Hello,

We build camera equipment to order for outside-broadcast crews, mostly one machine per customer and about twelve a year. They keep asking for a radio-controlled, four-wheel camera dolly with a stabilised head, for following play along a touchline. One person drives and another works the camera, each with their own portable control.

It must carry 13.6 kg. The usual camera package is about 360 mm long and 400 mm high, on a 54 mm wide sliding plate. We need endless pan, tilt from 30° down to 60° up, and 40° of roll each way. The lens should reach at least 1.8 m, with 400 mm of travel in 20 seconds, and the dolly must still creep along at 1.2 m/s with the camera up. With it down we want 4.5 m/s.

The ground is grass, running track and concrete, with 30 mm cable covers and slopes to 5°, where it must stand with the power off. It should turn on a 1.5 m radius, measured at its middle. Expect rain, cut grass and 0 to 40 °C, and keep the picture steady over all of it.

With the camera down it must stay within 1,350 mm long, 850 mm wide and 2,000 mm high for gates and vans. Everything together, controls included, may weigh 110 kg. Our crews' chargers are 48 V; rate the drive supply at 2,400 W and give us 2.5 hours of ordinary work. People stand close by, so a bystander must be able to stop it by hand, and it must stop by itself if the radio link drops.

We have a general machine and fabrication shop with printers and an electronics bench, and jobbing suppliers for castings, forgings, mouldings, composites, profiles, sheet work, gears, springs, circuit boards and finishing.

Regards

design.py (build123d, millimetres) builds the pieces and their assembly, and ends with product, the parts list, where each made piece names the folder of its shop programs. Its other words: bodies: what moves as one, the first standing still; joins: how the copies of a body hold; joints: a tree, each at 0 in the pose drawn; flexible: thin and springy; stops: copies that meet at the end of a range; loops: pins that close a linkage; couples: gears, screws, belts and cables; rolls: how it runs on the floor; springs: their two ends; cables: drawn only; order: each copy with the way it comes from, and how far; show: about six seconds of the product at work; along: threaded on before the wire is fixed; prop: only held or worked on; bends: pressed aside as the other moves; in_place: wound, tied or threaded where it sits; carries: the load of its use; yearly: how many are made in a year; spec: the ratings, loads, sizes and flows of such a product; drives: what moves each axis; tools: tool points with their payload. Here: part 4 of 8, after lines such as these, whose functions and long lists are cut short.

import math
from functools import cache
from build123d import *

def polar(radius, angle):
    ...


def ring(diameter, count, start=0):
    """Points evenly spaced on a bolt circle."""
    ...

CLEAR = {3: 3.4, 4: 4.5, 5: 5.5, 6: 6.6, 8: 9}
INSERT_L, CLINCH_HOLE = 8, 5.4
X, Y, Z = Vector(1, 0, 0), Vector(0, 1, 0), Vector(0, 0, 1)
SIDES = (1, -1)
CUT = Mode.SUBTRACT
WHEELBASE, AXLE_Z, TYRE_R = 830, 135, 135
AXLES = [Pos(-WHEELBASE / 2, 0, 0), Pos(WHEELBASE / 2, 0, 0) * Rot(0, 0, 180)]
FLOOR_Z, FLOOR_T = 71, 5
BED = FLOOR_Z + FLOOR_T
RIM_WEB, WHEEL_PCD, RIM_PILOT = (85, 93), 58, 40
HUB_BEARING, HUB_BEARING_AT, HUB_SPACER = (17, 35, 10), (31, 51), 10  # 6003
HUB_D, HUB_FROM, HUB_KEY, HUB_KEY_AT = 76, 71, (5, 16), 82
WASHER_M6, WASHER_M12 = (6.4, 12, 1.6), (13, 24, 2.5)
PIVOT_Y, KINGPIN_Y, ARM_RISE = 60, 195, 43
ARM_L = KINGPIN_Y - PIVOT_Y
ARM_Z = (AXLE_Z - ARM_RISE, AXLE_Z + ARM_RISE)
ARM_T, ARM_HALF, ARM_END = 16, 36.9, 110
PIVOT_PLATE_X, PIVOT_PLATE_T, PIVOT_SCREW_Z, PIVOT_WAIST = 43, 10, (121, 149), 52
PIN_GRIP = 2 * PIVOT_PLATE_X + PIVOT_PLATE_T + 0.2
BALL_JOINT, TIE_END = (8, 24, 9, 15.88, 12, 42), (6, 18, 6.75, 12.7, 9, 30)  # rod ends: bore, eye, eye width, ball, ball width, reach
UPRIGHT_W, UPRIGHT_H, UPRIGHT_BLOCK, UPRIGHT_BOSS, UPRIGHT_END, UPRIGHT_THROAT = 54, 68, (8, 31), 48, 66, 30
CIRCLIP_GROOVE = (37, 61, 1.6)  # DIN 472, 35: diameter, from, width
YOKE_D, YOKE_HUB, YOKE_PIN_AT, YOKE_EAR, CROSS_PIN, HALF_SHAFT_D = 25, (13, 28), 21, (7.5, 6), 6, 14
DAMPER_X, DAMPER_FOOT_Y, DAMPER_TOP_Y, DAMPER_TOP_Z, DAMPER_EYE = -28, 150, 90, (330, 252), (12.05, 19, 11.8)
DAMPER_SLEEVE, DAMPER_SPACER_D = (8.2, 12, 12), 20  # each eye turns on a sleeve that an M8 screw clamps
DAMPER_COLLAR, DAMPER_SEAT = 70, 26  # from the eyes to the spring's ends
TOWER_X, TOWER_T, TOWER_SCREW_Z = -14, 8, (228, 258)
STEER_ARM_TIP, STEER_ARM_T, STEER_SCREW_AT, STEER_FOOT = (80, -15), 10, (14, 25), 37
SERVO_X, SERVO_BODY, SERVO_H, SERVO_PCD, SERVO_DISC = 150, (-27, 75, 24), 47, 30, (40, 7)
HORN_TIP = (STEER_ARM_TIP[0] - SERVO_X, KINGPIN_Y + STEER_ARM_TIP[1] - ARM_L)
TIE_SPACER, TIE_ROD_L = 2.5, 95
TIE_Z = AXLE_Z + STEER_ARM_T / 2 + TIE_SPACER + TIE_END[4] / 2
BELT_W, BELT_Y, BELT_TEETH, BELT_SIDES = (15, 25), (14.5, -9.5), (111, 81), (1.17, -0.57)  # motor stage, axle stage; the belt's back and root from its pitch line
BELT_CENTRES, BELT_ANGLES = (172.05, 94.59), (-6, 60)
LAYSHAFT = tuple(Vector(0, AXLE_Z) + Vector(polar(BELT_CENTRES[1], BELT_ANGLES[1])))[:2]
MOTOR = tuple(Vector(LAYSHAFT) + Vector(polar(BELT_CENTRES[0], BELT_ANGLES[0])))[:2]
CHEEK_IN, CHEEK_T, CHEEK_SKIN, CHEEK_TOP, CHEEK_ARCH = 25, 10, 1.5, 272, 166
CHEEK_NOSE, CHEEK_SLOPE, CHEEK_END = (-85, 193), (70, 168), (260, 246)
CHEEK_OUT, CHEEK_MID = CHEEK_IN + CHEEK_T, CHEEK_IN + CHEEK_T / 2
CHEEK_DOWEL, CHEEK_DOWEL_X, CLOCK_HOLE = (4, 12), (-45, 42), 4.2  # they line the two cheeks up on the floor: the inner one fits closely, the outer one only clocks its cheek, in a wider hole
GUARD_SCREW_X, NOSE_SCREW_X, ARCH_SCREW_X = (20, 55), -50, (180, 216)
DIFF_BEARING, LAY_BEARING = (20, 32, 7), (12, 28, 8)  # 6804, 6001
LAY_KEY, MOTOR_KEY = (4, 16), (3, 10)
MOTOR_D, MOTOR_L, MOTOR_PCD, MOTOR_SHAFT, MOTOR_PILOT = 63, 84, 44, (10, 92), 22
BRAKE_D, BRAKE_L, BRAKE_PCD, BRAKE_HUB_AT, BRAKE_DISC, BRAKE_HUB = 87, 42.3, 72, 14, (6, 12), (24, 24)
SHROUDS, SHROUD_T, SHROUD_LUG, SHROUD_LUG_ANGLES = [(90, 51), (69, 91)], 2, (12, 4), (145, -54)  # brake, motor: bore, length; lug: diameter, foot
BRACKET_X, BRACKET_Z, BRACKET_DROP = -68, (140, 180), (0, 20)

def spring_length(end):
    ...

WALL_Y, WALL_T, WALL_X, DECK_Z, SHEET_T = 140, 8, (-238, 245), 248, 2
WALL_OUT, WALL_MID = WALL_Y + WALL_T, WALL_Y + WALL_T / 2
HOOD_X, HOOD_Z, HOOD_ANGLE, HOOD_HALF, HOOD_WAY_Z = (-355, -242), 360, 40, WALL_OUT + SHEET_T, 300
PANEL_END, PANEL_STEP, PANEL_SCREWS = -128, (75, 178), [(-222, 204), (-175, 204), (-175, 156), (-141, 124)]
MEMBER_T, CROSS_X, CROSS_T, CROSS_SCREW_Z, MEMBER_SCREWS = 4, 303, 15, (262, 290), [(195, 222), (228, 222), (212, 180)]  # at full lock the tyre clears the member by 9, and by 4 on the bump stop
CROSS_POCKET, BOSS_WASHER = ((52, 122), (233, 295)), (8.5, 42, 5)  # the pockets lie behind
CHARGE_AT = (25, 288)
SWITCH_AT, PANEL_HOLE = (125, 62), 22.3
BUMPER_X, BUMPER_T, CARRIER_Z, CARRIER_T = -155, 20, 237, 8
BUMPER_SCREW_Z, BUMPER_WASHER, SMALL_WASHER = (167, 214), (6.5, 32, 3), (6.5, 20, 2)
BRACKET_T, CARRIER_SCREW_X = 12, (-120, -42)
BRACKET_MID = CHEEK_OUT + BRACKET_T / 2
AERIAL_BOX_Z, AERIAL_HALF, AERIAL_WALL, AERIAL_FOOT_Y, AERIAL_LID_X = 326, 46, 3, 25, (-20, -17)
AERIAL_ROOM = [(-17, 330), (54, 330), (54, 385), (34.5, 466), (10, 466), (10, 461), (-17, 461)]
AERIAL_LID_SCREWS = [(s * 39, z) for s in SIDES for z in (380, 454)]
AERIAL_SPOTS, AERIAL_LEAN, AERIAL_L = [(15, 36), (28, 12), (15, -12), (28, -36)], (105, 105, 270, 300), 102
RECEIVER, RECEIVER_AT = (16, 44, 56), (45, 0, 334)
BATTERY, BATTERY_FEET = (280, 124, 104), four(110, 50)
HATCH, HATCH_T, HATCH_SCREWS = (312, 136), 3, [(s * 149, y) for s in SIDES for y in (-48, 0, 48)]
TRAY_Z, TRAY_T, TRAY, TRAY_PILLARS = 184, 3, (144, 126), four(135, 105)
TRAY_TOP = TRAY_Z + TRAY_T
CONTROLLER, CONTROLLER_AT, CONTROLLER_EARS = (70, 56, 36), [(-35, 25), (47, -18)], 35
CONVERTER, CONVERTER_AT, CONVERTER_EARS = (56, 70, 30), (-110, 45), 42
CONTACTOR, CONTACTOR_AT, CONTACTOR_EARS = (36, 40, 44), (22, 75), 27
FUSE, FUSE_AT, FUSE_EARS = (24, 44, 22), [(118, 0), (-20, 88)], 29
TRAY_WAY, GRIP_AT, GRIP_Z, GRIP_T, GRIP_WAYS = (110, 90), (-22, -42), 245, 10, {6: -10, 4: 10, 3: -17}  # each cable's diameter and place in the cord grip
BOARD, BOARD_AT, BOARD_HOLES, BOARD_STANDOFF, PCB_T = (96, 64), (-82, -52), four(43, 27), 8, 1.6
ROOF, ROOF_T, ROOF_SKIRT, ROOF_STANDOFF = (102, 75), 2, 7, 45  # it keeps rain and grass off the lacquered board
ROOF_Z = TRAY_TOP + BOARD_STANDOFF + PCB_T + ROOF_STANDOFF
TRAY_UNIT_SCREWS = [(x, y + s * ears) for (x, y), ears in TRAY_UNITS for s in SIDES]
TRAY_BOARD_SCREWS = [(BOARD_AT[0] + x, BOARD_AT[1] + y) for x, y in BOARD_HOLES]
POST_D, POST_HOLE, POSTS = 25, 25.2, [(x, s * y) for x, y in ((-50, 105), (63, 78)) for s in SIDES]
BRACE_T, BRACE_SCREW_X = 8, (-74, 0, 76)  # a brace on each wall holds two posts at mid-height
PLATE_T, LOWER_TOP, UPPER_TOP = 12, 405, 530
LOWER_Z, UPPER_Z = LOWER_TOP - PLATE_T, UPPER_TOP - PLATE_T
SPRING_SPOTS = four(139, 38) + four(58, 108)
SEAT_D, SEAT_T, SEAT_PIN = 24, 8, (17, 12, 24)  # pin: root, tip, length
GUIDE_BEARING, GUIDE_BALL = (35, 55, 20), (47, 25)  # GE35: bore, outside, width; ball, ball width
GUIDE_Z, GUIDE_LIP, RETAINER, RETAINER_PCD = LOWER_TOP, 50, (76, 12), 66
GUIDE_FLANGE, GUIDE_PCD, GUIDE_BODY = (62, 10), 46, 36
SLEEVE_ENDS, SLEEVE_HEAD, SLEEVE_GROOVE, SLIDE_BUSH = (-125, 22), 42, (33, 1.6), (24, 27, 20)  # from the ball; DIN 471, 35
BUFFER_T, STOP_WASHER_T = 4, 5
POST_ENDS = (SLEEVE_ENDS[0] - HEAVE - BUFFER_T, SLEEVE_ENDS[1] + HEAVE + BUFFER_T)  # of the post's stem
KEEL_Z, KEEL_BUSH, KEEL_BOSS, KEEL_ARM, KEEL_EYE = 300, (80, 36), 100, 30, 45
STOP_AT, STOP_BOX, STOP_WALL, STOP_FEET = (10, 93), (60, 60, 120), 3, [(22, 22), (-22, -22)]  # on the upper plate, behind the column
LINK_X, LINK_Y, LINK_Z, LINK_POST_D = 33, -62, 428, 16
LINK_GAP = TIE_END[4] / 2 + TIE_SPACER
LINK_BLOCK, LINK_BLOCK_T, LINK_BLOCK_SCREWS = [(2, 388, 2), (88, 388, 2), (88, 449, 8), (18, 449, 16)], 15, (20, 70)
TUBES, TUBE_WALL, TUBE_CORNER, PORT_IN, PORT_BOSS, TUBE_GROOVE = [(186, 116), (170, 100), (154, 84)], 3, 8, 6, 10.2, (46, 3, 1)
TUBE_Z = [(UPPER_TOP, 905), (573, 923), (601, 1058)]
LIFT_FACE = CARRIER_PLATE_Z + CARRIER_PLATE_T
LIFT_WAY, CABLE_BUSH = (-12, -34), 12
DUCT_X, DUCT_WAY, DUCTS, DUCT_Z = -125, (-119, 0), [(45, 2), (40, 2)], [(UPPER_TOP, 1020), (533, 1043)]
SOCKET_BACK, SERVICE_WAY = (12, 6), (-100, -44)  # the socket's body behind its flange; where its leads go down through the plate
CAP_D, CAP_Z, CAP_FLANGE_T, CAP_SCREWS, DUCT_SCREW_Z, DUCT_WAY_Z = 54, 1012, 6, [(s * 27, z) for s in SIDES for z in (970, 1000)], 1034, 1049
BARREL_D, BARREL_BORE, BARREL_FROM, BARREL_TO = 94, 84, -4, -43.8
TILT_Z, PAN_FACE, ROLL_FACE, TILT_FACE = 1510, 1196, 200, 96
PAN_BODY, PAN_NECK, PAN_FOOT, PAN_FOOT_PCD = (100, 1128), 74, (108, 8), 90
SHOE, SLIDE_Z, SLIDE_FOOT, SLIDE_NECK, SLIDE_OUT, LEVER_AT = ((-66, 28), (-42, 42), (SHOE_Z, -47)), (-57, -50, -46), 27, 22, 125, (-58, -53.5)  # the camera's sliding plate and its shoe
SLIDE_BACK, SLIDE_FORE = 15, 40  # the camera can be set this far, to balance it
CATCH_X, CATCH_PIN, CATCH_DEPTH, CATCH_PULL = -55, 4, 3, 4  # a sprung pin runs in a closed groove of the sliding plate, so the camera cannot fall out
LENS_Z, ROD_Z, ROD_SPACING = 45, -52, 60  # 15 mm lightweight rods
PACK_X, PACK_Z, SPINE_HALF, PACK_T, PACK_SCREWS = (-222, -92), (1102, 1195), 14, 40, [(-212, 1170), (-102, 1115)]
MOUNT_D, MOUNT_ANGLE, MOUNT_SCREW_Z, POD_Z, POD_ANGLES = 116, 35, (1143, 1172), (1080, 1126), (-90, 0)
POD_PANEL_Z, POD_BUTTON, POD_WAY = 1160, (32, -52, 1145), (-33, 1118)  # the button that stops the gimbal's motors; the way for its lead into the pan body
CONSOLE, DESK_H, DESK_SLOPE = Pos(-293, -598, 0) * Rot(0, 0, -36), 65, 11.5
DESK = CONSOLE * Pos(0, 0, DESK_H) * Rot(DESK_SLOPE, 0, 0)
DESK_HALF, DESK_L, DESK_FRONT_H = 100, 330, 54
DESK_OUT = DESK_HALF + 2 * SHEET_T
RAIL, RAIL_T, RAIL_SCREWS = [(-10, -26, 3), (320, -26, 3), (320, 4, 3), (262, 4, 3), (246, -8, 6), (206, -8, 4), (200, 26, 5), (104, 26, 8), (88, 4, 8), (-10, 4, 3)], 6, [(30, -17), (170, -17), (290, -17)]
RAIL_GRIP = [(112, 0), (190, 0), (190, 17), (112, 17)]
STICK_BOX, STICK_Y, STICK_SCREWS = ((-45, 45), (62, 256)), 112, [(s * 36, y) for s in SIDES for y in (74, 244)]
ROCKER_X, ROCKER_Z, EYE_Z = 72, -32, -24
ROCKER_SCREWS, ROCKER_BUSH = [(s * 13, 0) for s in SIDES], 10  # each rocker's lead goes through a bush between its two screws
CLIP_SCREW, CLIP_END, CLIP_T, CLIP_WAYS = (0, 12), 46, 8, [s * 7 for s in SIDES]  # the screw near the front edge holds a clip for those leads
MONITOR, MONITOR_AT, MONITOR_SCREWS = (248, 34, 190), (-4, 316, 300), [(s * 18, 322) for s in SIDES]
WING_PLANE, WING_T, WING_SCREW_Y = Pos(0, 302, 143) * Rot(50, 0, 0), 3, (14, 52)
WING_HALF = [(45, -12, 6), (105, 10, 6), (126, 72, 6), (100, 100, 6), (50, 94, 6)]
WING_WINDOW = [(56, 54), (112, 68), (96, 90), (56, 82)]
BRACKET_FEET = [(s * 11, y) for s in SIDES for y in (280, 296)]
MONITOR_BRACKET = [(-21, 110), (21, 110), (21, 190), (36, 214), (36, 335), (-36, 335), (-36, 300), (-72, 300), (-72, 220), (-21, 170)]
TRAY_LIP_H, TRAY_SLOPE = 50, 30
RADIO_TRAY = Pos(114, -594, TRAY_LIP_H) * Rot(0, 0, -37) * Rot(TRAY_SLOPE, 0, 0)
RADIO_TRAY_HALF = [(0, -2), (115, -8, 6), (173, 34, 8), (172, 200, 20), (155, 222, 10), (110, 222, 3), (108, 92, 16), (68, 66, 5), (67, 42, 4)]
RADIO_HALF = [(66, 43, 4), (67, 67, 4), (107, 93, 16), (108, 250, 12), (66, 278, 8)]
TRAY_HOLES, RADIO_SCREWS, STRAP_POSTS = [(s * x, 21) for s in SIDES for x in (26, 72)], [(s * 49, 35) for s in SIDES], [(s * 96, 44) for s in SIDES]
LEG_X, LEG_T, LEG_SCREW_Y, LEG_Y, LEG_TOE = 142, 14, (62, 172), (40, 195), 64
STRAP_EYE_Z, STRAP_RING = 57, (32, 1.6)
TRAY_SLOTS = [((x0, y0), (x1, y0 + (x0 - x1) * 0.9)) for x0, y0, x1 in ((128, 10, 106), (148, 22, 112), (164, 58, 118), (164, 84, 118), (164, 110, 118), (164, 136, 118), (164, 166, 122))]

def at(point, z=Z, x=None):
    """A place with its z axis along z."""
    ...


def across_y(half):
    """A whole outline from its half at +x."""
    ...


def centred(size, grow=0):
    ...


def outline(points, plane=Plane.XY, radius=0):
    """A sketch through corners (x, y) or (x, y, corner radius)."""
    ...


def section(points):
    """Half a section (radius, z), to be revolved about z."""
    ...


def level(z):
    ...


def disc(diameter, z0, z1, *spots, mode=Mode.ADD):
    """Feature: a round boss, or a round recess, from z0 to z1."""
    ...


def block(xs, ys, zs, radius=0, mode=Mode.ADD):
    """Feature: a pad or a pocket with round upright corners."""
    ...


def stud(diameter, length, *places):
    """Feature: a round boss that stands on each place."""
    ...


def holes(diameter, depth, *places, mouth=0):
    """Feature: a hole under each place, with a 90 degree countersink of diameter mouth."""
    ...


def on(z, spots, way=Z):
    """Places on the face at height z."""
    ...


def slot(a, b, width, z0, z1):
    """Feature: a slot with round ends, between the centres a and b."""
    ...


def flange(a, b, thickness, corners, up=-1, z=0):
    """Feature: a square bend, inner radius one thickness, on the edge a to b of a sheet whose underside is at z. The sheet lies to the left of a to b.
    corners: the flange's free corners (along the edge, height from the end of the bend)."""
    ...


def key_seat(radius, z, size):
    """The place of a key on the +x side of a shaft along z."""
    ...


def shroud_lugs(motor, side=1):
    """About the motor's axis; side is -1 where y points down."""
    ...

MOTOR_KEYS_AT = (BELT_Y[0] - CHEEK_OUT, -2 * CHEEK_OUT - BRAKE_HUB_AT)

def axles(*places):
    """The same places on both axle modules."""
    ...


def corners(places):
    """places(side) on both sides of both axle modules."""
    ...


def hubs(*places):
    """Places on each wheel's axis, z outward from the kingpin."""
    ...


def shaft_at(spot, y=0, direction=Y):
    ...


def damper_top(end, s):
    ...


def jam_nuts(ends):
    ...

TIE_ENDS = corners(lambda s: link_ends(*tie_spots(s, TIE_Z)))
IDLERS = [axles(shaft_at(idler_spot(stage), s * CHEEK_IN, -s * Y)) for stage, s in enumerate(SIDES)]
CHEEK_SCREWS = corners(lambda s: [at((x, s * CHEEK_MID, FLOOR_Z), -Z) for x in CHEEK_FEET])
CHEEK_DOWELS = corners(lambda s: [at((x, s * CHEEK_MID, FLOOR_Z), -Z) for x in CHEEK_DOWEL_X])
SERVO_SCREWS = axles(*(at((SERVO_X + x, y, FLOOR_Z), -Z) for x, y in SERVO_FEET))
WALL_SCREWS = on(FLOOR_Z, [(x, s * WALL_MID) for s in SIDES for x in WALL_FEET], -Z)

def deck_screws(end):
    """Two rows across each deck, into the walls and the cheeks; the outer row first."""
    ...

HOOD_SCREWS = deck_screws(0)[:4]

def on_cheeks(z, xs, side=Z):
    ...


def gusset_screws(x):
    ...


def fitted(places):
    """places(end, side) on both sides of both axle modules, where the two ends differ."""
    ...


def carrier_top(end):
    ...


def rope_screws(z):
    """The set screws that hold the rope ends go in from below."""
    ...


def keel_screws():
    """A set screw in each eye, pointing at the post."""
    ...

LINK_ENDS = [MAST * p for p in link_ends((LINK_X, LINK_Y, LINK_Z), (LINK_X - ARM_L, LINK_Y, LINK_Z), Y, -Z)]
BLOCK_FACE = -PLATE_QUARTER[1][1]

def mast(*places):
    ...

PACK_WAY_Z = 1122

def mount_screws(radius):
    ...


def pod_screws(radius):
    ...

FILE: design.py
@cache
def make_pack_mount():
    """The spine between the gimbal's two batteries, with its foot on the pan body."""
    nose = PACK_X[0] - 4
    with BuildPart() as mount:
        disc(MOUNT_D, PACK_Z[0] - 2, PAN_FACE + BARREL_FROM)
        extrude(outline([(0, 0), polar(120, 180 - MOUNT_ANGLE - 14), polar(120, 180 + MOUNT_ANGLE + 14)], level(PACK_Z[0] - 2)), 100, mode=Mode.INTERSECT)
        block((nose, -PAN_BODY[0] / 2), (-SPINE_HALF, SPINE_HALF), (PACK_Z[0] - 2, PACK_Z[1] + 2), 3)
        block((PACK_X[1] + 0.5, -PAN_BODY[0] / 2), (-22, 22), (PACK_Z[0] - 2, PACK_Z[1]), 3)
        disc(PAN_BODY[0] + 0.1, PACK_Z[0] - 2, PACK_Z[1] + 2, mode=CUT)
        holes(CLEAR[4], 9, *mount_screws(MOUNT_D / 2))
        holes(5, 2 * SPINE_HALF, *(at((x, SPINE_HALF, z), Y) for x, z in PACK_SCREWS))
        holes(8, 80, at((-PAN_BODY[0] / 2 + 2, 0, PACK_WAY_Z), X))
        holes(8, 2 * SPINE_HALF, at((-122, SPINE_HALF, PACK_WAY_Z), Y))
        holes(18, 2, at((nose, 0, 1152), -X))
        holes(7, 1.5, *(at((nose, 0, z), -X) for z in (1112, 1126, 1174, 1186)))
    return mount.part


@cache
def make_gimbal_pack(side):
    (x0, x1), (z0, z1) = PACK_X, PACK_Z
    face = Plane.XZ.offset(-side * (SPINE_HALF + PACK_T))
    with BuildPart() as pack:
        block(PACK_X, (side * SPINE_HALF, side * (SPINE_HALF + PACK_T)), PACK_Z, 6)
        chamfer(pack.edges().group_by(Axis.Z)[-1] + pack.edges().group_by(Axis.Z)[0], 3)
        for panel in ([(x0 + 20, z0 + 20), (x0 + 72, z1 - 10), (x0 + 20, z1 - 10)], [(x0 + 26, z0 + 10), (x1 - 22, z0 + 10), (x1 - 22, z1 - 10), (x0 + 84, z1 - 10)]):
            extrude(outline(panel, face, 2), 1.5, both=True, mode=CUT)
        holes(7, 1, at((x0, side * (SPINE_HALF + PACK_T / 2), (z0 + z1) / 2 - side * 27), -X))  # on-off button
        block((x0 + 4, x0 + 20), [side * (SPINE_HALF + y) for y in (12, PACK_T - 8)], (z0 - 4, z0), 2)  # cap of the charge socket
        spots = [at((x, side * (SPINE_HALF + PACK_T), z), side * Y) for x, z in PACK_SCREWS]
        holes(CLEAR[4], PACK_T, *spots)
        holes(8, 5, *spots)
    return pack.part


@cache
def make_pod_button():
    with BuildPart() as button:
        disc(12, -8, 0)
        disc(14, 0, 1)
        disc(9, 1, 2)
    return button.part


@cache
def make_connector_pod():
    with BuildPart() as pod:
        extrude(outline([(-30, -24), (-30, -46, 4), (46, -46, 12), (46, 30, 4), (24, 30)], level(POD_Z[0])), POD_Z[1] - POD_Z[0])
        block((18, 58), (-40, -20), (POD_Z[1] - 14, POD_Z[1]), 3)
        block((-16, 46), (-54, -24), (POD_Z[1] - 4, POD_PANEL_Z), 5)  # button panel
        block((-10, 6), (-55.5, -53), (POD_BUTTON[2] - 4, POD_BUTTON[2] + 10))  # its pad and the rib under it
        block((-11, 18), (-55, -53), (POD_Z[1] + 4, POD_Z[1] + 7))
        stud(14, 14, at((42, -30, POD_Z[0] + 22), X))  # side knob
        disc(PAN_NECK + 0.1, *POD_Z, mode=CUT)
        disc(PAN_BODY[0] + 0.4, POD_Z[1], POD_PANEL_Z, mode=CUT)
        holes(20, 2, at(POD_BUTTON, -Y) * Pos(0, 0, 2))
        holes(12.4, 12, at(POD_BUTTON, -Y))  # the button is bedded in sealant
        block((POD_BUTTON[0] - 4, POD_BUTTON[0] + 2), (-44, -16), (POD_WAY[1] - 4, POD_BUTTON[2] + 3), mode=CUT)
        holes(CLEAR[4], 10, *pod_screws(46))
        holes(12, 3, *(at((x, -46, POD_Z[1] - 14), -Y) for x in (-16, 2)))
    return pod.part


# Camera package, about the gimbal's centre before it is set to balance; the lens looks toward -x
@cache
def make_camera_body():
    with BuildPart() as camera:
        block((-83, 70), (-55, 55), (-33, 96))
        fillet(camera.edges(), 9)
        block((-95, 45), (-42, 42), (SLIDE_Z[2], -33), 4)
        block((-95, SHOE[0][0] - SLIDE_BACK), (-42, 42), (-62, SLIDE_Z[2]), 4)  # rod clamp
        block((SHOE[0][0] - SLIDE_BACK, 45), (-SLIDE_FOOT, SLIDE_FOOT), SLIDE_Z[:2])  # sliding plate
        block((SHOE[0][0] - SLIDE_BACK, 45), (-SLIDE_NECK, SLIDE_NECK), SLIDE_Z[1:])
        block((CATCH_X - SLIDE_BACK - CATCH_PIN / 2, CATCH_X + SLIDE_FORE + CATCH_PIN / 2), (SLIDE_FOOT - CATCH_DEPTH - 0.5, SLIDE_FOOT), [LEVER_AT[1] + s * (CATCH_PIN / 2 + 0.2) for s in SIDES], mode=CUT)
        stud(74, 8, at((-83, 0, LENS_Z), -X))
        stud(32, 4, at((-58, 55, 34), Y))  # the rosette; the hand grip and its mount come off for the gimbal
        block((-60, -14), (-57, -54), (48, 76))  # status panel
        stud(6, 3, *(at((x, -55, z), -Y) for x in (-66, -52, -38, -24) for z in (18, 86)))
        stud(17, 7, at((-64, -55, 34), -Y), at((-64, -55, -8), -Y))
        for x in range(-44, -8, 7):
            block((x, x + 3), (-56, -53), (-22, 6), mode=CUT)
    return camera.part


@cache
def make_lens():
    with BuildPart() as lens:
        revolve(section([(0, 0), (33, 0), (36, 8), (36, 14), (39, 14), (39, 36), (37, 36), (37, 42), (40, 42), (40, 70), (38, 70), (38, 80), (43, 82), (50, 128), (47, 128), (39, 86), (30, 84), (0, 92)]), Axis.Z)
        for angle in (45, 135, 225, 315):
            holes(46, 30, at((*polar(60, angle), 130), polar(1, angle), Z))
    return lens.part


@cache
def make_camera_top():
    """Handle, hooded viewfinder and microphone holder."""
    with BuildPart() as top:
        extrude(outline([(-70, 96), (-30, 96), (-36, 140, 8), (10, 140, 10), (22, 96), (44, 96), (34, 150, 10), (0, 174, 14), (-150, 174, 6), (-150, 132, 6), (-88, 126, 10)], Plane.XZ), 14, both=True)
        block((-182, -140), (-20, 44), (150, 182), 5)
        stud(42, 56, at((-148, 36, 193), -X))
        holes(28, 56, at((-204, 36, 193), -X))
        disc(20, 174, 214, (-72, 0))
        block((-208, -182), (-92, 4), (108, 182), 6)
        loft([outline([(-92, 108), (-14, 108), (-14, 184), (-92, 184)], Plane.YZ.offset(-184), 4), outline([(-96, 114), (-13, 114), (-13, 192), (-96, 192)], Plane.YZ.offset(-150), 4),
              outline([(-84, 140), (-12, 140), (-12, 186), (-84, 186)], Plane.YZ.offset(-92), 4)], ruled=True)
        stud(12, 70, at((-192, -40, 103), X))
    return top.part


@cache
def make_camera_battery():
    with BuildPart() as battery:
        block((70, 134), (-45, 45), (-46, 64), 6)
        chamfer(battery.edges().group_by(Axis.Z)[-1], 4)
    return battery.part


@cache
def make_camera_rod():
    with BuildPart() as rod:
        disc(15, 0, 120)
        disc(11, 2, 120, mode=CUT)
    return rod.part


@cache
def make_lens_drive():
    """Zoom and focus motors with their control box, hung from the rods."""
    with BuildPart() as drive:
        block((-165, -80), (-38, 38), (-138, -66), 6)
        block((-84, -38), (-30, 30), (-150, -82), 4)
        disc(24, -166, -150, (-66, -10))
        block((-150, -128), (-20, 40), (-66, ROD_Z + 10), 2)
        block((-205, -180), (24, 66), (-84, -6), 8)
        block((-185, -160), (20, 36), (-96, -70))
        stud(44, 20, at((-202, 56, -4), X))
        stud(18, 22, at((-204, 36, -88), -X))
        disc(44, -156, -138, (-140, 0))
        disc(58, -168, -156, (-140, 0))
        holes(15, 140, *(at((-75, s * ROD_SPACING / 2, ROD_Z), X) for s in SIDES))
    return drive.part


@cache
def make_video_link():
    with BuildPart() as link:
        block((-182, -80), (-34, 34), (-184, -168), 5)
        holes(6, 3, *(at((x, -34, -176), -Y) for x in (-150, -135, -120)))
    return link.part


# Console
def desk_depth(y):
    """From the top face down to the ground, square to the top."""
    return (DESK_H + y * math.sin(math.radians(DESK_SLOPE))) / math.cos(math.radians(DESK_SLOPE))


def rail_screws(x):
    return [at((s * x, *p), s * X) for s in SIDES for p in RAIL_SCREWS]


def front_places(y):
    return [at((x, y, z), -Y) for x, z in ((-ROCKER_X, ROCKER_Z), (ROCKER_X, ROCKER_Z), (0, EYE_Z))]


def front_screws(y):
    *rockers, eye = front_places(y)
    return [*(rocker * p for rocker in rockers for p in on(0, ROCKER_SCREWS)), eye]


@cache
def make_console_body():
    t, run = SHEET_T, DESK_L - 2
    low, high = desk_depth(2) - 2 * t, desk_depth(DESK_L) - 2 * t
    with BuildPart() as body:
        block((-DESK_HALF, DESK_HALF), (0, DESK_L), (-t, 0))
        flange((DESK_HALF, 2), (DESK_HALF, DESK_L), t, [(0, low), (run, high)], z=-t)
        flange((-DESK_HALF, DESK_L), (-DESK_HALF, 2), t, [(0, high), (run, low)], z=-t)
        flange((2 - DESK_HALF, 0), (DESK_HALF - 2, 0), t, [(0, DESK_FRONT_H), (2 * DESK_HALF - 4, DESK_FRONT_H)], z=-t)
        disc(50, -t, 0, (0, STICK_Y), mode=CUT)
        holes(CLEAR[4], t, *on(0, [*STICK_SCREWS, *BRACKET_FEET, CLIP_SCREW]), *front_screws(-2 * t))
        holes(ROCKER_BUSH, t, *front_places(-2 * t)[:2])
        holes(CLINCH_HOLE, t, *rail_screws(DESK_OUT))
    return body.part


@cache
def make_console_rail():
    with BuildPart() as rail:
        extrude(outline(RAIL), RAIL_T / 2, both=True)
        extrude(outline(RAIL_GRIP, radius=5), RAIL_T / 2, both=True, mode=CUT)
        holes(CLEAR[4], RAIL_T, *on(RAIL_T / 2, RAIL_SCREWS))
    return rail.part


@cache
def make_joystick():
    with BuildPart() as stick:
        block(*STICK_BOX, (0, 10), 8)
        chamfer(stick.edges().group_by(Axis.Z)[-1], 2)
        block((-29, 29), (STICK_Y - 32, STICK_Y + 32), (10, 14), 5)
        disc(48, -40, 0, (0, STICK_Y))
        revolve(Pos(0, STICK_Y, 0) * section([(0, 14), (25, 14), (25, 19), (19, 22), (22, 26), (15, 30), (18, 34), (12, 38), (18, 44), (19.5, 86, 3), (15, 92), (0, 93)]), Axis((0, STICK_Y, 0), Z))
        disc(14, 10, 27, (-24, 236), (0, 222), (22, 236))
        disc(7, 10, 13, (-16, 196), (-32, 176), (-8, 180))
        holes(4, 8, *on(0, STICK_SCREWS, -Z))
    return stick.part


@cache
def make_rocker():
    with BuildPart() as rocker:
        block((-19, 19), (-11, 11), (0, 16), 4)
        for x in (-10, -4, 2, 8):
            block((x, x + 3), (-6, 6), (14.5, 16), mode=CUT)
        holes(4, 10, *on(0, ROCKER_SCREWS, -Z))
    return rocker.part


@cache
def make_lead_clip():
    """It hangs under the console's top, z = 0; each lead is pressed into it from below."""
    with BuildPart() as clip:
        block((-4, 4), (CLIP_SCREW[1] - 5, CLIP_END), (-CLIP_T, 0), 2)
        block((-12, 12), (CLIP_END - 10, CLIP_END), (-CLIP_T, 0), 2)
        holes(3, 10, *(at((x, CLIP_END, 2.5 - CLIP_T), Y) for x in CLIP_WAYS))
        for x in CLIP_WAYS:
            block((x - 1.2, x + 1.2), (CLIP_END - 10, CLIP_END), (-CLIP_T, 2.5 - CLIP_T), mode=CUT)
        holes(4, CLIP_T, at((*CLIP_SCREW, 0)))
    return clip.part


@cache
def make_rocker_guard(side):
    with BuildPart() as guard:
        extrude(outline([(side * x, y) for x, y in ((30, -22), (-36, -22), (-38, 22), (-32, 22), (-30, -17), (30, -17))]), 14)
    return guard.part


@cache
def make_strap_eye():
    with BuildPart() as eye:
        disc(12, 0, 12)
        extrude(outline([(0, 8), (-26, -24), (26, -24)], level(6), 6), 5)
        extrude(outline([(0, -3), (-14, -19), (14, -19)], level(6), 2), 6, mode=CUT)
        holes(4, 10, at((0, 0, 0), -Z))
    return eye.part


DESK_PLANE = CONSOLE.inverse() * DESK
BRACKET_INSERTS = [DESK_PLANE * p for p in on(0, BRACKET_FEET, -Z)] + [WING_PLANE * p for p in on(0, [(0, y) for y in WING_SCREW_Y], -Z)]


@cache
def make_monitor_bracket():
    back, seat = MONITOR_AT[1], MONITOR_AT[2]
    side = [DESK_PLANE * Pos(0, 273, 0), DESK_PLANE * Pos(0, 303, 0), WING_PLANE * Pos(0, -13, 0), WING_PLANE * Pos(0, 68, 0)]
    side = [(p.position.Y, p.position.Z) for p in side]
    with BuildPart() as bracket:
        extrude(outline([*side, (back + 10, 260), (back + 10, 335), (back, 335), (back, seat), (side[0][0], seat)], Plane.YZ), 80, both=True)
        extrude(outline(MONITOR_BRACKET, Plane.XZ), -400, mode=Mode.INTERSECT)
        extrude(outline([(-12, 212), (12, 212), (12, 286), (-12, 286)], Plane.XZ.offset(-side[0][0]), 3), -14, mode=CUT)
        extrude(outline([(-12, 130), (12, 130), (12, 220), (-12, 220)], Plane.XZ.offset(-side[0][0]), 3), -5, mode=CUT)
        eyes = [at((0, side[0][0] + 5, z), -Y) for z in (142, 192)]
        stud(18, 4, *eyes)
        holes(10, 3, *(eye * Pos(0, 0, 4) for eye in eyes))
        for z in range(226, 296, 14):
            block((34, 36), (side[0][0], side[0][0] + 30), (z, z + 4), mode=CUT)
        holes(5, 10, *BRACKET_INSERTS)
        holes(CLEAR[4], 10, *(at((x, back + 10, z), Y) for x, z in MONITOR_SCREWS))
    return bracket.part


@cache
def make_wing():
    with BuildPart() as wing:
        extrude(outline(across_y(WING_HALF)), -WING_T)
        for s in SIDES:
            extrude(outline([(s * x, y) for x, y in WING_WINDOW], radius=3), -WING_T, mode=CUT)
            for k in range(6):
                slot((s * (44 + 9 * k), 10 + 2.5 * k), (s * (50 + 9 * k), 34 + 2.5 * k), 4, -WING_T, 0)
            slot((s * 64, 4), (s * 82, 10), 4, -WING_T, 0)
            holes(7, WING_T, *on(0, [(s * 106, 44), (s * 102, 28)]))
        holes(CLEAR[4], WING_T, *on(0, [(0, y) for y in WING_SCREW_Y]))
    return wing.part


MONITOR_THREADS = [at((x - MONITOR_AT[0], 0, z - MONITOR_AT[2]), Y) for x, z in MONITOR_SCREWS]


@cache
def make_monitor():
    """The origin is the middle of its lower back edge."""
    width, depth, height = MONITOR
    with BuildPart() as monitor:
        extrude(outline([(-width / 2, 0), (width / 2, 0), (width / 2, height), (-width / 2, height)], Plane.XZ, 8), depth)
        extrude(outline([(-width / 2, 34), (width / 2, 34), (width / 2, height), (-width / 2, height)], Plane.XZ.offset(depth), 8), 22)
        extrude(outline([(6 - width / 2, 30), (width / 2 - 6, 30), (width / 2 - 6, height - 6), (6 - width / 2, height - 6)], Plane.XZ.offset(depth), 4), 22, mode=CUT)
        block((-100, 100), (-depth, 2 - depth), (44, 168), mode=CUT)
        stud(11, 2, *(at((x, -depth, 17), -Y) for x in (38, 56, 74, 92)))
        stud(6, 1, *(at((x, -depth, 15), -Y) for x in range(-70, 20, 16)))
        holes(4, 9, *MONITOR_THREADS)
    return monitor.part


@cache
def make_screen(width, height):
    with BuildPart() as screen:
        block(*centred((width, height)), (0, 1))
    return screen.part


# Radio
@cache
def make_radio_tray():
    with BuildPart() as tray:
        extrude(outline(across_y(RADIO_TRAY_HALF)), -SHEET_T)
        holes(26, SHEET_T, *on(0, TRAY_HOLES))
        holes(CLEAR[4], SHEET_T, *on(0, RADIO_SCREWS + STRAP_POSTS + [(s * LEG_X, y) for s in SIDES for y in LEG_SCREW_Y]))
        for s in SIDES:
            for (x0, y0), (x1, y1) in TRAY_SLOTS:
                slot((s * x0, y0), (s * x1, y1), 2, -SHEET_T, 0)
    return tray.part


@cache
def make_tray_leg():
    slope = math.radians(TRAY_SLOPE)
    ground = lambda y: -(TRAY_LIP_H + y * math.sin(slope)) / math.cos(slope)
    with BuildPart() as leg:
        extrude(outline([(LEG_Y[0], -SHEET_T), (LEG_Y[1], -SHEET_T), (LEG_Y[1] - 50, ground(LEG_Y[1] - 50)), (LEG_TOE, ground(LEG_TOE))], Plane.YZ, 3), LEG_T / 2, both=True)
        extrude(outline([(60, -20), (174, -20), (136, ground(136) + 18), (79, ground(79) + 16)], Plane.YZ, 8), LEG_T / 2, both=True, mode=CUT)
        holes(5, 11, *on(-SHEET_T, [(0, y) for y in LEG_SCREW_Y]))
    return leg.part


@cache
def make_strap_post():
    with BuildPart() as post:
        revolve(section([(0, 0), (5, 0), (5, 3), (3.5, 14), (3.5, 52), (6, 54), (6, 60), (4, 62), (0, 62)]), Axis.Z)
        holes(4, 10, at((0, 0, 0), -Z))
        holes(3.5, 12, at((6, 0, STRAP_EYE_Z), X))
    return post.part


@cache
def make_split_ring():
    with BuildPart() as split:
        Torus(STRAP_RING[0] / 2, STRAP_RING[1] / 2)
    return split.part


RADIO_STICKS = [(s * 62, 195) for s in SIDES]


@cache
def make_radio():
    with BuildPart() as radio:
        extrude(outline(across_y(RADIO_HALF), level(-42)), 54)
        fillet(radio.edges().group_by(Axis.Z)[-1], 3)
        block((-58, 58), (29, 46), (-14, -SHEET_T))
        block((-56, 56), (54, 130), (11, 12), mode=CUT)
        disc(58, 4, 12, *RADIO_STICKS, mode=CUT)
        disc(30, 4, 10, *RADIO_STICKS)
        disc(7, 10, 40, *RADIO_STICKS)
        disc(24, 12, 19, (84, 104), (-84, 104))
        disc(11, 12, 22, (-22, 239), (0, 239), (22, 239))
        block((-6, 6), (188, 212), (12, 15), 2)
        block((-52, 52), (254, 272), (12, 14), 2)
        for s in SIDES:
            for xs, ys in (((51, 79), (142, 149)), ((22, 33), (143, 149)), ((19, 26), (176, 205))):  # trims
                block([s * x for x in xs], ys, (10, 12), 2, CUT)
                disc(4, 10, 14, (s * sum(xs) / 2, sum(ys) / 2))
            disc(12, 11, 14, (s * 64, 252), (s * 82, 248))  # the switches' nuts
        stud(4, 22, *(at((s * x, y, 10), (0, 0.4, 1)) for s in SIDES for x, y in ((64, 252), (82, 248))), *(at((s * x, y, -6), (0.3 * s, 1, 0.3)) for s in SIDES for x, y in ((72, 268), (98, 252))))
        extrude(outline([(-76, 262), (76, 262), (76, 322, 10), (-76, 322, 10)], level(-34)), 12)
        stud(10, 116, at((-100, 322, -14), X))
        block((4, 16), (270, 324), (-24, -9))
        holes(4, 9, *on(-SHEET_T, RADIO_SCREWS))
    return radio.part


def desk(*places):
    return [DESK * place for place in places]


def tray(*places):
    return [RADIO_TRAY * place for place in places]


# Where each copy stands
PLACES = {
    "Motor cheek": axles(at((0, CHEEK_OUT, 0), -Y)),
    "Brake cheek": axles(at((0, -CHEEK_IN, 0), -Y)),
    "Differential case": axles(shaft_at((0, AXLE_Z), BELT_Y[1])),
    "Differential output": corners(lambda s: [shaft_at((0, AXLE_Z), 0, s * Y)]),
    "Differential bearing outer": corners(lambda s: [shaft_at((0, AXLE_Z), s * CHEEK_IN, s * Y)]),
    "Differential bearing inner": corners(lambda s: [shaft_at((0, AXLE_Z), s * CHEEK_IN, s * Y)]),
    "Layshaft": axles(shaft_at(LAYSHAFT)),
    "Layshaft bearing outer": corners(lambda s: [shaft_at(LAYSHAFT, s * CHEEK_IN, s * Y)]),
    "Layshaft bearing inner": corners(lambda s: [shaft_at(LAYSHAFT, s * CHEEK_IN, s * Y)]),
    "Layshaft key": axles(*(shaft_at(LAYSHAFT) * key_seat(LAY_BEARING[0] / 2, y, LAY_KEY) for y in BELT_Y)),
    "Large pulley": axles(shaft_at(LAYSHAFT, BELT_Y[0])),
    "Small pulley": axles(shaft_at(LAYSHAFT, BELT_Y[1])),
    "Motor pulley": axles(shaft_at(MOTOR, BELT_Y[0])),
    "Pulley set screw": axles(shaft_at(MOTOR, BELT_Y[0]) * at((0, MOTOR_SHAFT[0] / 2 + 6, -14), Y)),
    "Motor belt": axles(shaft_at(LAYSHAFT, BELT_Y[0], -Y) * Rot(0, 0, BELT_ANGLES[0])),
    "Axle belt": axles(shaft_at((0, AXLE_Z), BELT_Y[1], -Y) * Rot(0, 0, BELT_ANGLES[1])),
    "Motor idler axle": IDLERS[0],
    "Motor idler": IDLERS[0],
    "Axle idler axle": IDLERS[1],
    "Axle idler": IDLERS[1],
    "Idler screw": [place * at((0, 0, -CHEEK_T), -Z) for stage in IDLERS for place in stage],
    "Drive motor stator": axles(shaft_at(MOTOR, CHEEK_OUT)),
    "Drive motor rotor": axles(shaft_at(MOTOR, CHEEK_OUT)),
    "Motor key": axles(*(shaft_at(MOTOR, CHEEK_OUT) * key_seat(MOTOR_SHAFT[0] / 2, z, MOTOR_KEY) for z in MOTOR_KEYS_AT)),
    "Motor screw": axles(*(shaft_at(MOTOR, CHEEK_IN, -Y) * p for p in on(0, ring(MOTOR_PCD, 4, 45)))),
    "Brake body": axles(shaft_at(MOTOR, -CHEEK_OUT, -Y)),
    "Brake rotor": axles(shaft_at(MOTOR, -CHEEK_OUT, -Y)),
    "Brake screw": axles(*(shaft_at(MOTOR, -CHEEK_OUT, -Y) * p for p in on(BRAKE_L, ring(BRAKE_PCD, 3, 90)))),
    "Motor shroud": axles(shaft_at(MOTOR, CHEEK_OUT)),
    "Brake shroud": axles(shaft_at(MOTOR, -CHEEK_OUT, -Y)),

    "Shroud screw": axles(*(Pos(x, 0, z) * shaft_at(MOTOR, s * (CHEEK_OUT + SHROUD_LUG[1]), s * Y) for s in SIDES for x, z in shroud_lugs(s > 0))),
    "Steering servo": axles(Pos(SERVO_X, 0, BED)),
    "Servo output": axles(Pos(SERVO_X, 0, BED + SERVO_H)),
    "Steering horn": axles(Pos(SERVO_X, 0, AXLE_Z - STEER_ARM_T / 2)),
    "Horn screw": axles(*(Pos(SERVO_X, 0, 0) * p for p in on(AXLE_Z + STEER_ARM_T / 2, ring(SERVO_PCD, 4, 45)))),
    "Pivot plate": corners(lambda s: [at((x * PIVOT_PLATE_X, 0, 0), s * X, s * Y) for x in SIDES]),
    "Pivot plate screw": corners(lambda s: [at((x * PIVOT_PLATE_X, s * PIVOT_WAIST, z), s * Y) for x in SIDES for z in PIVOT_SCREW_Z]),
    "Lower wishbone": corners(lambda s: [at((0, s * PIVOT_Y, ARM_Z[0]), Z, s * X)]),
    "Upper wishbone": corners(lambda s: [at((0, s * PIVOT_Y, ARM_Z[1]), s * Z)]),
    "Wishbone bush": corners(lambda s: [at((x * ARM_HALF, s * PIVOT_Y, z), x * X) for z in ARM_Z for x in SIDES]),
    "Pivot pin": corners(lambda s: [at((-PIVOT_PLATE_X - PIVOT_PLATE_T / 2, s * PIVOT_Y, z), -X) for z in ARM_Z]),
    "Pivot clip": corners(lambda s: [at((PIN_GRIP - PIVOT_PLATE_X - PIVOT_PLATE_T / 2, s * PIVOT_Y, z), X, -s * Y) for z in ARM_Z]),
    "Ball joint eye": corners(lambda s: [at((0, s * KINGPIN_Y, ARM_Z[1]), s * Z)]),
    "Ball joint ball": corners(lambda s: [at((0, s * KINGPIN_Y, ARM_Z[1]), s * Z)]),
    "Ball joint nut": corners(lambda s: [at((0, s * (PIVOT_Y + ARM_END), ARM_Z[1]), s * Y)]),
    "Lower joint ring": corners(lambda s: [Pos(0, s * KINGPIN_Y, ARM_Z[0])]),
    "Lower joint ball": corners(lambda s: [Pos(0, s * KINGPIN_Y, ARM_Z[0])]),
    "Ball joint spacer": hubs(*(at((0, s * UPRIGHT_H / 2, 0), s * Y) for s in SIDES)),
    "Kingpin bolt": hubs(*(at((0, s * (ARM_RISE + BALL_JOINT[4] / 2), 0), s * Y) for s in SIDES)),
    "Upright": hubs(Location()),
    "Steering arm": hubs(at((0, 0, 0), -Y)),
    "Steering arm screw": hubs(*(at((STEER_FOOT, 0, z), X) for z in STEER_SCREW_AT)),
    "Wheel bearing outer": hubs(*(Pos(0, 0, z) for z in HUB_BEARING_AT)),
    "Wheel bearing inner": hubs(*(Pos(0, 0, z) for z in HUB_BEARING_AT)),
    "Inner bearing spacer": hubs(*(Pos(0, 0, z + HUB_BEARING[2]) for z in HUB_BEARING_AT)),
    "Outer bearing spacer": hubs(Pos(0, 0, HUB_BEARING_AT[0] + HUB_BEARING[2])),
    "Bearing circlip": hubs(Pos(0, 0, CIRCLIP_GROOVE[1])),
    "Stub axle": hubs(Location()),
    "Hub key": hubs(key_seat(HUB_BEARING[0] / 2, HUB_KEY_AT, HUB_KEY)),
    "Hub": hubs(Location()),
    "Hub washer": hubs(Pos(0, 0, RIM_WEB[1])),
    "Hub nut": hubs(Pos(0, 0, RIM_WEB[1] + WASHER_M12[2])),
    "Rim": hubs(Location()),
    "Tyre": hubs(Location()),
    "Tyre valve": hubs(Pos(-47, 0, RIM_WEB[1])),
    "Wheel screw": hubs(*on(RIM_WEB[1], ring(WHEEL_PCD, 3, 60))),
    "Half-shaft": hubs(Pos(0, 0, -ARM_L)),
    "Shaft cross": hubs(Pos(0, 0, -ARM_L), Location()),
    "Shaft yoke": hubs(Pos(0, 0, -ARM_L), at((0, 0, 0), -Z)),
    "Yoke pin": corners(lambda s: [Pos(0, s * y, AXLE_Z) for y in (PIVOT_Y - YOKE_PIN_AT, KINGPIN_Y + YOKE_PIN_AT)]),
    "Tie rod": corners(lambda s: [at((STEER_ARM_TIP[0], s * (HORN_TIP[1] + ARM_L / 2), TIE_Z), s * Y)]),
    "Tie rod eye": TIE_ENDS,
    "Tie rod ball": TIE_ENDS,
    "Tie rod nut": jam_nuts(TIE_ENDS),
    "Tie rod spacer": [end * Pos(0, 0, -TIE_END[4] / 2 - TIE_SPACER) for end in TIE_ENDS],
    "Tie rod bolt": [end * Pos(0, 0, TIE_END[4] / 2) for end in TIE_ENDS],
    "Front tower": [AXLES[0] * at((TOWER_X, 0, 0), X, Y)],
    "Rear tower": [AXLES[1] * at((TOWER_X, 0, 0), X, Y)],
    "Tower screw": corners(lambda s: [at((TOWER_X, s * CHEEK_MID, z), -X) for z in TOWER_SCREW_Z]),
    "Front damper": [damper_top(0, s) for s in SIDES],
    "Front damper rod": [damper_top(0, s) for s in SIDES],
    "Front spring": [damper_top(0, s) * at((0, 0, -DAMPER_COLLAR), -Z) for s in SIDES],
    "Rear damper": [damper_top(1, s) for s in SIDES],
    "Rear damper rod": [damper_top(1, s) for s in SIDES],
    "Rear spring": [damper_top(1, s) * at((0, 0, -DAMPER_COLLAR), -Z) for s in SIDES],
    "Spring cup": [damper_top(end, s) * Pos(0, 0, -DAMPER_COLLAR - spring_length(end)) * Rot(0, 0, 90) for end in (0, 1) for s in SIDES],
    "Damper spacer": [AXLES[end] * at((TOWER_X, s * DAMPER_TOP_Y, DAMPER_TOP_Z[end]), -X) for end in (0, 1) for s in SIDES],
    "Damper sleeve": fitted(lambda end, s: [at((DAMPER_X + DAMPER_SLEEVE[2] / 2, s * y, z), -X) for y, z in ((DAMPER_TOP_Y, DAMPER_TOP_Z[end]), (DAMPER_FOOT_Y, ARM_Z[0]))]),
    "Damper top screw": fitted(lambda end, s: [at((DAMPER_X - DAMPER_SLEEVE[2] / 2, s * DAMPER_TOP_Y, DAMPER_TOP_Z[end]), -X)]),
    "Damper nut": [AXLES[end] * at((TOWER_X + TOWER_T, s * DAMPER_TOP_Y, DAMPER_TOP_Z[end]), X) for end in (0, 1) for s in SIDES],
    "Damper foot screw": corners(lambda s: [at((DAMPER_X - DAMPER_SLEEVE[2] / 2, s * DAMPER_FOOT_Y, ARM_Z[0]), -X)]),
    "Floor": [Pos(0, 0, FLOOR_Z)],
    "Cheek screw": CHEEK_SCREWS,
    "Cheek dowel": [place * Pos(0, 0, -CHEEK_DOWEL[1] / 2) for place in CHEEK_DOWELS],
    "Servo screw": SERVO_SCREWS,
    "Right wall": [at((0, WALL_MID, 0), -Y)],
    "Left wall": [at((0, -WALL_MID, 0), -Y)],
    "Wall screw": WALL_SCREWS,
    "Hood": [Location()],
    "Hood back": [Location()],
    "Hood grommet": [at((HOOD_X[0], 0, HOOD_WAY_Z), -X)],
    "Hood screw": on(DECK_Z + 2 * SHEET_T, HOOD_SCREWS),
    "Front deck": [Pos(0, 0, DECK_Z)],
    "Rear deck": [Pos(0, 0, DECK_Z)],
    "Deck screw": on(DECK_Z + SHEET_T, deck_screws(0)[4:] + deck_screws(1)),
    "Right nose panel": [Location()],
    "Left nose panel": [Location()],
    "Panel screw": [at((x, s * HOOD_HALF, z), s * Y) for s in SIDES for x, z in PANEL_SCREWS],
    "Belt guard": AXLES,
    "Nose guard": AXLES,
    "Under guard": AXLES,
    "Guard screw": axles(*on_cheeks(CHEEK_TOP + SHEET_T, GUARD_SCREW_X), *on_cheeks(CHEEK_NOSE[1] + SHEET_T, [NOSE_SCREW_X])),
    "Under guard screw": axles(*on_cheeks(CHEEK_ARCH - SHEET_T, ARCH_SCREW_X, -Z)),
    "Side member": [at((0, s * (WALL_OUT + MEMBER_T / 2), 0), -Y) for s in SIDES],
    "Member screw": [at((x, s * (WALL_OUT + MEMBER_T), z), s * Y) for s in SIDES for x, z in MEMBER_SCREWS],
    "Cross member": [at((CROSS_X, 0, 0), X, Y)],
    "Boss washer": [at((CROSS_X, s * (WALL_OUT + MEMBER_T), CROSS_SCREW_Z[0]), s * Y) for s in SIDES],
    "Boss screw": [at((CROSS_X, s * (WALL_OUT + MEMBER_T + BOSS_WASHER[2]), CROSS_SCREW_Z[0]), s * Y) for s in SIDES],
    "Cross member screw": [at((CROSS_X, s * (WALL_OUT + MEMBER_T), CROSS_SCREW_Z[1]), s * Y) for s in SIDES],
    "Charge socket": [at((CROSS_X - CROSS_T / 2, *CHARGE_AT), -X, -Y)],
    "Charge socket screw": [at((CROSS_X - CROSS_T / 2 - 11, *CHARGE_AT), -X)],
    "Bumper bracket": fitted(lambda end, s: [at((0, s * BRACKET_MID, -BRACKET_DROP[end]), -Y)]),
    "Bracket screw": fitted(lambda end, s: [at((BRACKET_X, s * (CHEEK_OUT + BRACKET_T), z - BRACKET_DROP[end]), s * Y) for z in BRACKET_Z]),
    "Front carrier": [AXLES[0] * Pos(0, 0, carrier_top(0) - CARRIER_T)],
    "Rear carrier": [AXLES[1] * Pos(0, 0, carrier_top(1) - CARRIER_T)],
    "Front bumper": [AXLES[0] * at((BUMPER_X, 0, 0), -X, -Y)],
    "Rear bumper": [AXLES[1] * at((BUMPER_X, 0, 0), -X, -Y)],
    "Large washer": fitted(lambda end, s: [at((BUMPER_X - BUMPER_T, s * BRACKET_MID, z - BRACKET_DROP[end]), -X) for z in BUMPER_SCREW_Z])
    + [AXLES[0] * Pos(CARRIER_SCREW_X[0], s * BRACKET_MID, carrier_top(0)) for s in SIDES],
    "Small washer": [AXLES[end] * Pos(x, s * BRACKET_MID, carrier_top(end)) for end in (0, 1) for s in SIDES for x in CARRIER_SCREW_X[1 - end:]],
    "Bumper screw": fitted(lambda end, s: [at((BUMPER_X - BUMPER_T - BUMPER_WASHER[2], s * BRACKET_MID, z - BRACKET_DROP[end]), -X) for z in BUMPER_SCREW_Z]),
    "Carrier screw": fitted(lambda end, s: [Pos(x, s * BRACKET_MID, carrier_top(end) + (BUMPER_WASHER if (end, x) == (0, CARRIER_SCREW_X[0]) else SMALL_WASHER)[2]) for x in CARRIER_SCREW_X]),
    "Aerial box": [AXLES[0]],
    "Aerial box screw": [AXLES[0] * Pos(TOWER_X + TOWER_T / 2, s * AERIAL_FOOT_Y, AERIAL_ROOM[0][1]) for s in SIDES],
    "Gusset insert": [AXLES[0] * p for p in gusset_screws(TOWER_X + TOWER_T)],
    "Gusset screw": [AXLES[0] * p for p in gusset_screws(TOWER_X)],
    "Aerial lid": [AXLES[0] * at((AERIAL_LID_X[1], 0, 0), -X, -Y)],
    "Aerial lid insert": [AXLES[0] * at((AERIAL_LID_X[1], y, z), -X) for y, z in AERIAL_LID_SCREWS],
    "Aerial lid screw": [AXLES[0] * at((AERIAL_LID_X[0], y, z), -X) for y, z in AERIAL_LID_SCREWS],
    "Aerial": [AXLES[0] * Pos(*spot, 478) * Rot(0, 0, lean) for spot, lean in zip(AERIAL_SPOTS, AERIAL_LEAN)],
    "Receiver": [AXLES[0] * Pos(RECEIVER_AT[0] - 3, 0, AERIAL_ROOM[0][1])],
    "Battery": [Pos(0, 0, FLOOR_Z)],
    "Battery hatch": [Pos(0, 0, FLOOR_Z)],
    "Battery screw": on(FLOOR_Z - HATCH_T, BATTERY_FEET, -Z),
    "Hatch screw": on(FLOOR_Z - HATCH_T, HATCH_SCREWS, -Z),
    "Tray pillar": on(BED, TRAY_PILLARS),
    "Pillar foot screw": on(FLOOR_Z, TRAY_PILLARS, -Z),
    "Electronics tray": [Pos(0, 0, TRAY_Z)],
    "Tray screw": on(TRAY_TOP, TRAY_PILLARS),
    "Tray nut": on(TRAY_Z, TRAY_UNIT_SCREWS, -Z),
    "Tray grommet": on(TRAY_TOP, [TRAY_WAY]),
    "Grip pillar": on(TRAY_TOP, [GRIP_AT]),
    "Grip pillar screw": on(TRAY_Z, [GRIP_AT], -Z),
    "Cord grip": on(GRIP_Z, [GRIP_AT]),
    "Cord grip screw": on(GRIP_Z + GRIP_T, [GRIP_AT]),
    "Motor controller": on(TRAY_TOP, CONTROLLER_AT),
    "Controller fan": on(TRAY_TOP + CONTROLLER[2], CONTROLLER_AT),
    "Converter": on(TRAY_TOP, [CONVERTER_AT]),
    "Contactor": on(TRAY_TOP, [CONTACTOR_AT]),
    "Main fuse": on(TRAY_TOP, FUSE_AT[:1]),
    "Converter fuse": on(TRAY_TOP, FUSE_AT[1:]),
    "Unit screw": on(TRAY_TOP + 3, TRAY_UNIT_SCREWS),
    "Board standoff": on(TRAY_TOP, TRAY_BOARD_SCREWS),
    "Vehicle board": on(TRAY_TOP + BOARD_STANDOFF, [BOARD_AT]),
    "Roof standoff": on(ROOF_Z - ROOF_STANDOFF, TRAY_BOARD_SCREWS),
    "Board roof": on(ROOF_Z, [BOARD_AT]),
    "Board screw": on(ROOF_Z + ROOF_T, TRAY_BOARD_SCREWS),
    "Stop button": mast(*on(UPPER_TOP + STOP_BOX[2], [STOP_AT])),
    "Main switch": on(DECK_Z + SHEET_T, [SWITCH_AT]),
    "Switch ring": mast(*on(UPPER_TOP + STOP_BOX[2] - STOP_WALL, [STOP_AT], -Z)) + on(DECK_Z, [SWITCH_AT], -Z),
    "Isolator post": on(BED, POSTS),
    "Post foot screw": on(FLOOR_Z, POSTS, -Z),
    "Post head screw": on(LOWER_TOP, POSTS),
    "Lower plate": mast(Pos(0, 0, LOWER_Z)),
    "Upper plate": mast(Pos(0, 0, UPPER_Z)),
    "Spring seat": mast(*on(LOWER_TOP, SPRING_SPOTS), *on(UPPER_Z, SPRING_SPOTS, -Z)),
    "Lower seat screw": mast(*on(LOWER_Z, SPRING_SPOTS, -Z)),
    "Upper seat screw": mast(*on(UPPER_TOP, SPRING_SPOTS)),
    "Isolator spring": mast(*on(LOWER_TOP + SEAT_T, SPRING_SPOTS)),
    "Rope screw": mast(*rope_screws(LOWER_Z - 0.4), *rope_screws(UPPER_Z - 0.4)),
    "Guide ring": mast(Pos(0, 0, GUIDE_Z)),
    "Guide ball": mast(Pos(0, 0, GUIDE_Z)),
    "Guide post": mast(Pos(0, 0, GUIDE_Z)),
    "Guide post screw": mast(*on(UPPER_Z - GUIDE_FLANGE[1], ring(GUIDE_PCD, 4, 45), -Z)),
    "Retainer": mast(Pos(0, 0, GUIDE_Z)),
    "Retainer screw": mast(*on(GUIDE_Z + RETAINER[1], ring(RETAINER_PCD, 4, 45))),
    "Guide sleeve": mast(Pos(0, 0, GUIDE_Z)),
    "Sleeve circlip": mast(Pos(0, 0, GUIDE_Z - GUIDE_BALL[1] / 2 - 1.55)),
    "Slide bush": mast(at((0, 0, GUIDE_Z + SLEEVE_ENDS[1] - SLIDE_BUSH[2])), at((0, 0, GUIDE_Z + SLEEVE_ENDS[0] + SLIDE_BUSH[2]), -Z)),
    "Heave buffer": mast(at((0, 0, GUIDE_Z + POST_ENDS[1]), -Z), at((0, 0, GUIDE_Z + POST_ENDS[0]))),
    "Stop washer": mast(at((0, 0, GUIDE_Z + POST_ENDS[0]), -Z)),
    "Stop washer screw": mast(at((0, 0, GUIDE_Z + POST_ENDS[0] - STOP_WASHER_T), -Z)),
    "Keel plate": mast(Pos(0, 0, KEEL_Z)),
    "Keel bush": mast(Pos(0, 0, KEEL_Z - KEEL_BUSH[1] / 2)),
    "Keel screw": mast(*(Pos(0, 0, KEEL_Z) * p for p in keel_screws())),
    "Post brace": [at((0, 0, DECK_Z + BRACE_T / 2), s * Z) for s in SIDES],
    "Brace screw": on(DECK_Z + BRACE_T, [(x, s * WALL_MID) for s in SIDES for x in BRACE_SCREW_X]),
    "Stop box": mast(Pos(*STOP_AT, UPPER_TOP)),
    "Stop box insert": mast(*(Pos(STOP_AT) * p for p in on(UPPER_TOP, STOP_FEET, -Z))),
    "Stop box screw": mast(*(Pos(STOP_AT) * p for p in on(UPPER_Z, STOP_FEET, -Z))),
    "Stop cable bush": mast(*on(UPPER_Z, [STOP_AT], -Z)),
    "Service cable bush": mast(*on(UPPER_Z, [SERVICE_WAY], -Z)),
    "Lift cable bush": mast(*on(UPPER_Z, [DUCT_WAY], -Z), *on(UPPER_TOP, [LIFT_WAY]), *on(LIFT_FACE, [LIFT_WAY])),
    "Head cable bush": mast(at((TUBE_WALL - TUBES[2][0] / 2, 0, DUCT_WAY_Z), X)),
    "Link block": mast(at((0, BLOCK_FACE, 0), -Y)),
    "Link block screw": mast(*(at((x, BLOCK_FACE - LINK_BLOCK_T, LOWER_TOP - PLATE_T / 2), -Y) for x in LINK_BLOCK_SCREWS)),
    "Link pillar": mast(at((LINK_X, BLOCK_FACE, LINK_Z), Y)),
    "Link pillar screw": mast(at((LINK_X, BLOCK_FACE - LINK_BLOCK_T, LINK_Z), -Y)),
    "Link hanger": mast(Pos(LINK_X - ARM_L, LINK_Y, LINK_Z + LINK_GAP)),
    "Link hanger screw": mast(Pos(LINK_X - ARM_L, LINK_Y, UPPER_TOP)),
    "Link": mast(at((LINK_X - ARM_L / 2, LINK_Y, LINK_Z), X)),
    "Link eye": LINK_ENDS,
    "Link ball": LINK_ENDS,
    "Link nut": jam_nuts(LINK_ENDS),
    "Link spacer": [end * Pos(0, 0, -LINK_GAP) for end in LINK_ENDS],
    "Link bolt": [end * Pos(0, 0, TIE_END[4] / 2) for end in LINK_ENDS],
    "Outer tube": mast(Pos(0, 0, TUBE_Z[0][0])),
    "Middle tube": mast(Pos(0, 0, TUBE_Z[1][0])),
    "Inner tube": mast(Pos(0, 0, TUBE_Z[2][0])),
    "Outer collar": mast(Pos(0, 0, TUBE_Z[0][1])),
    "Middle collar": mast(Pos(0, 0, TUBE_Z[1][1])),
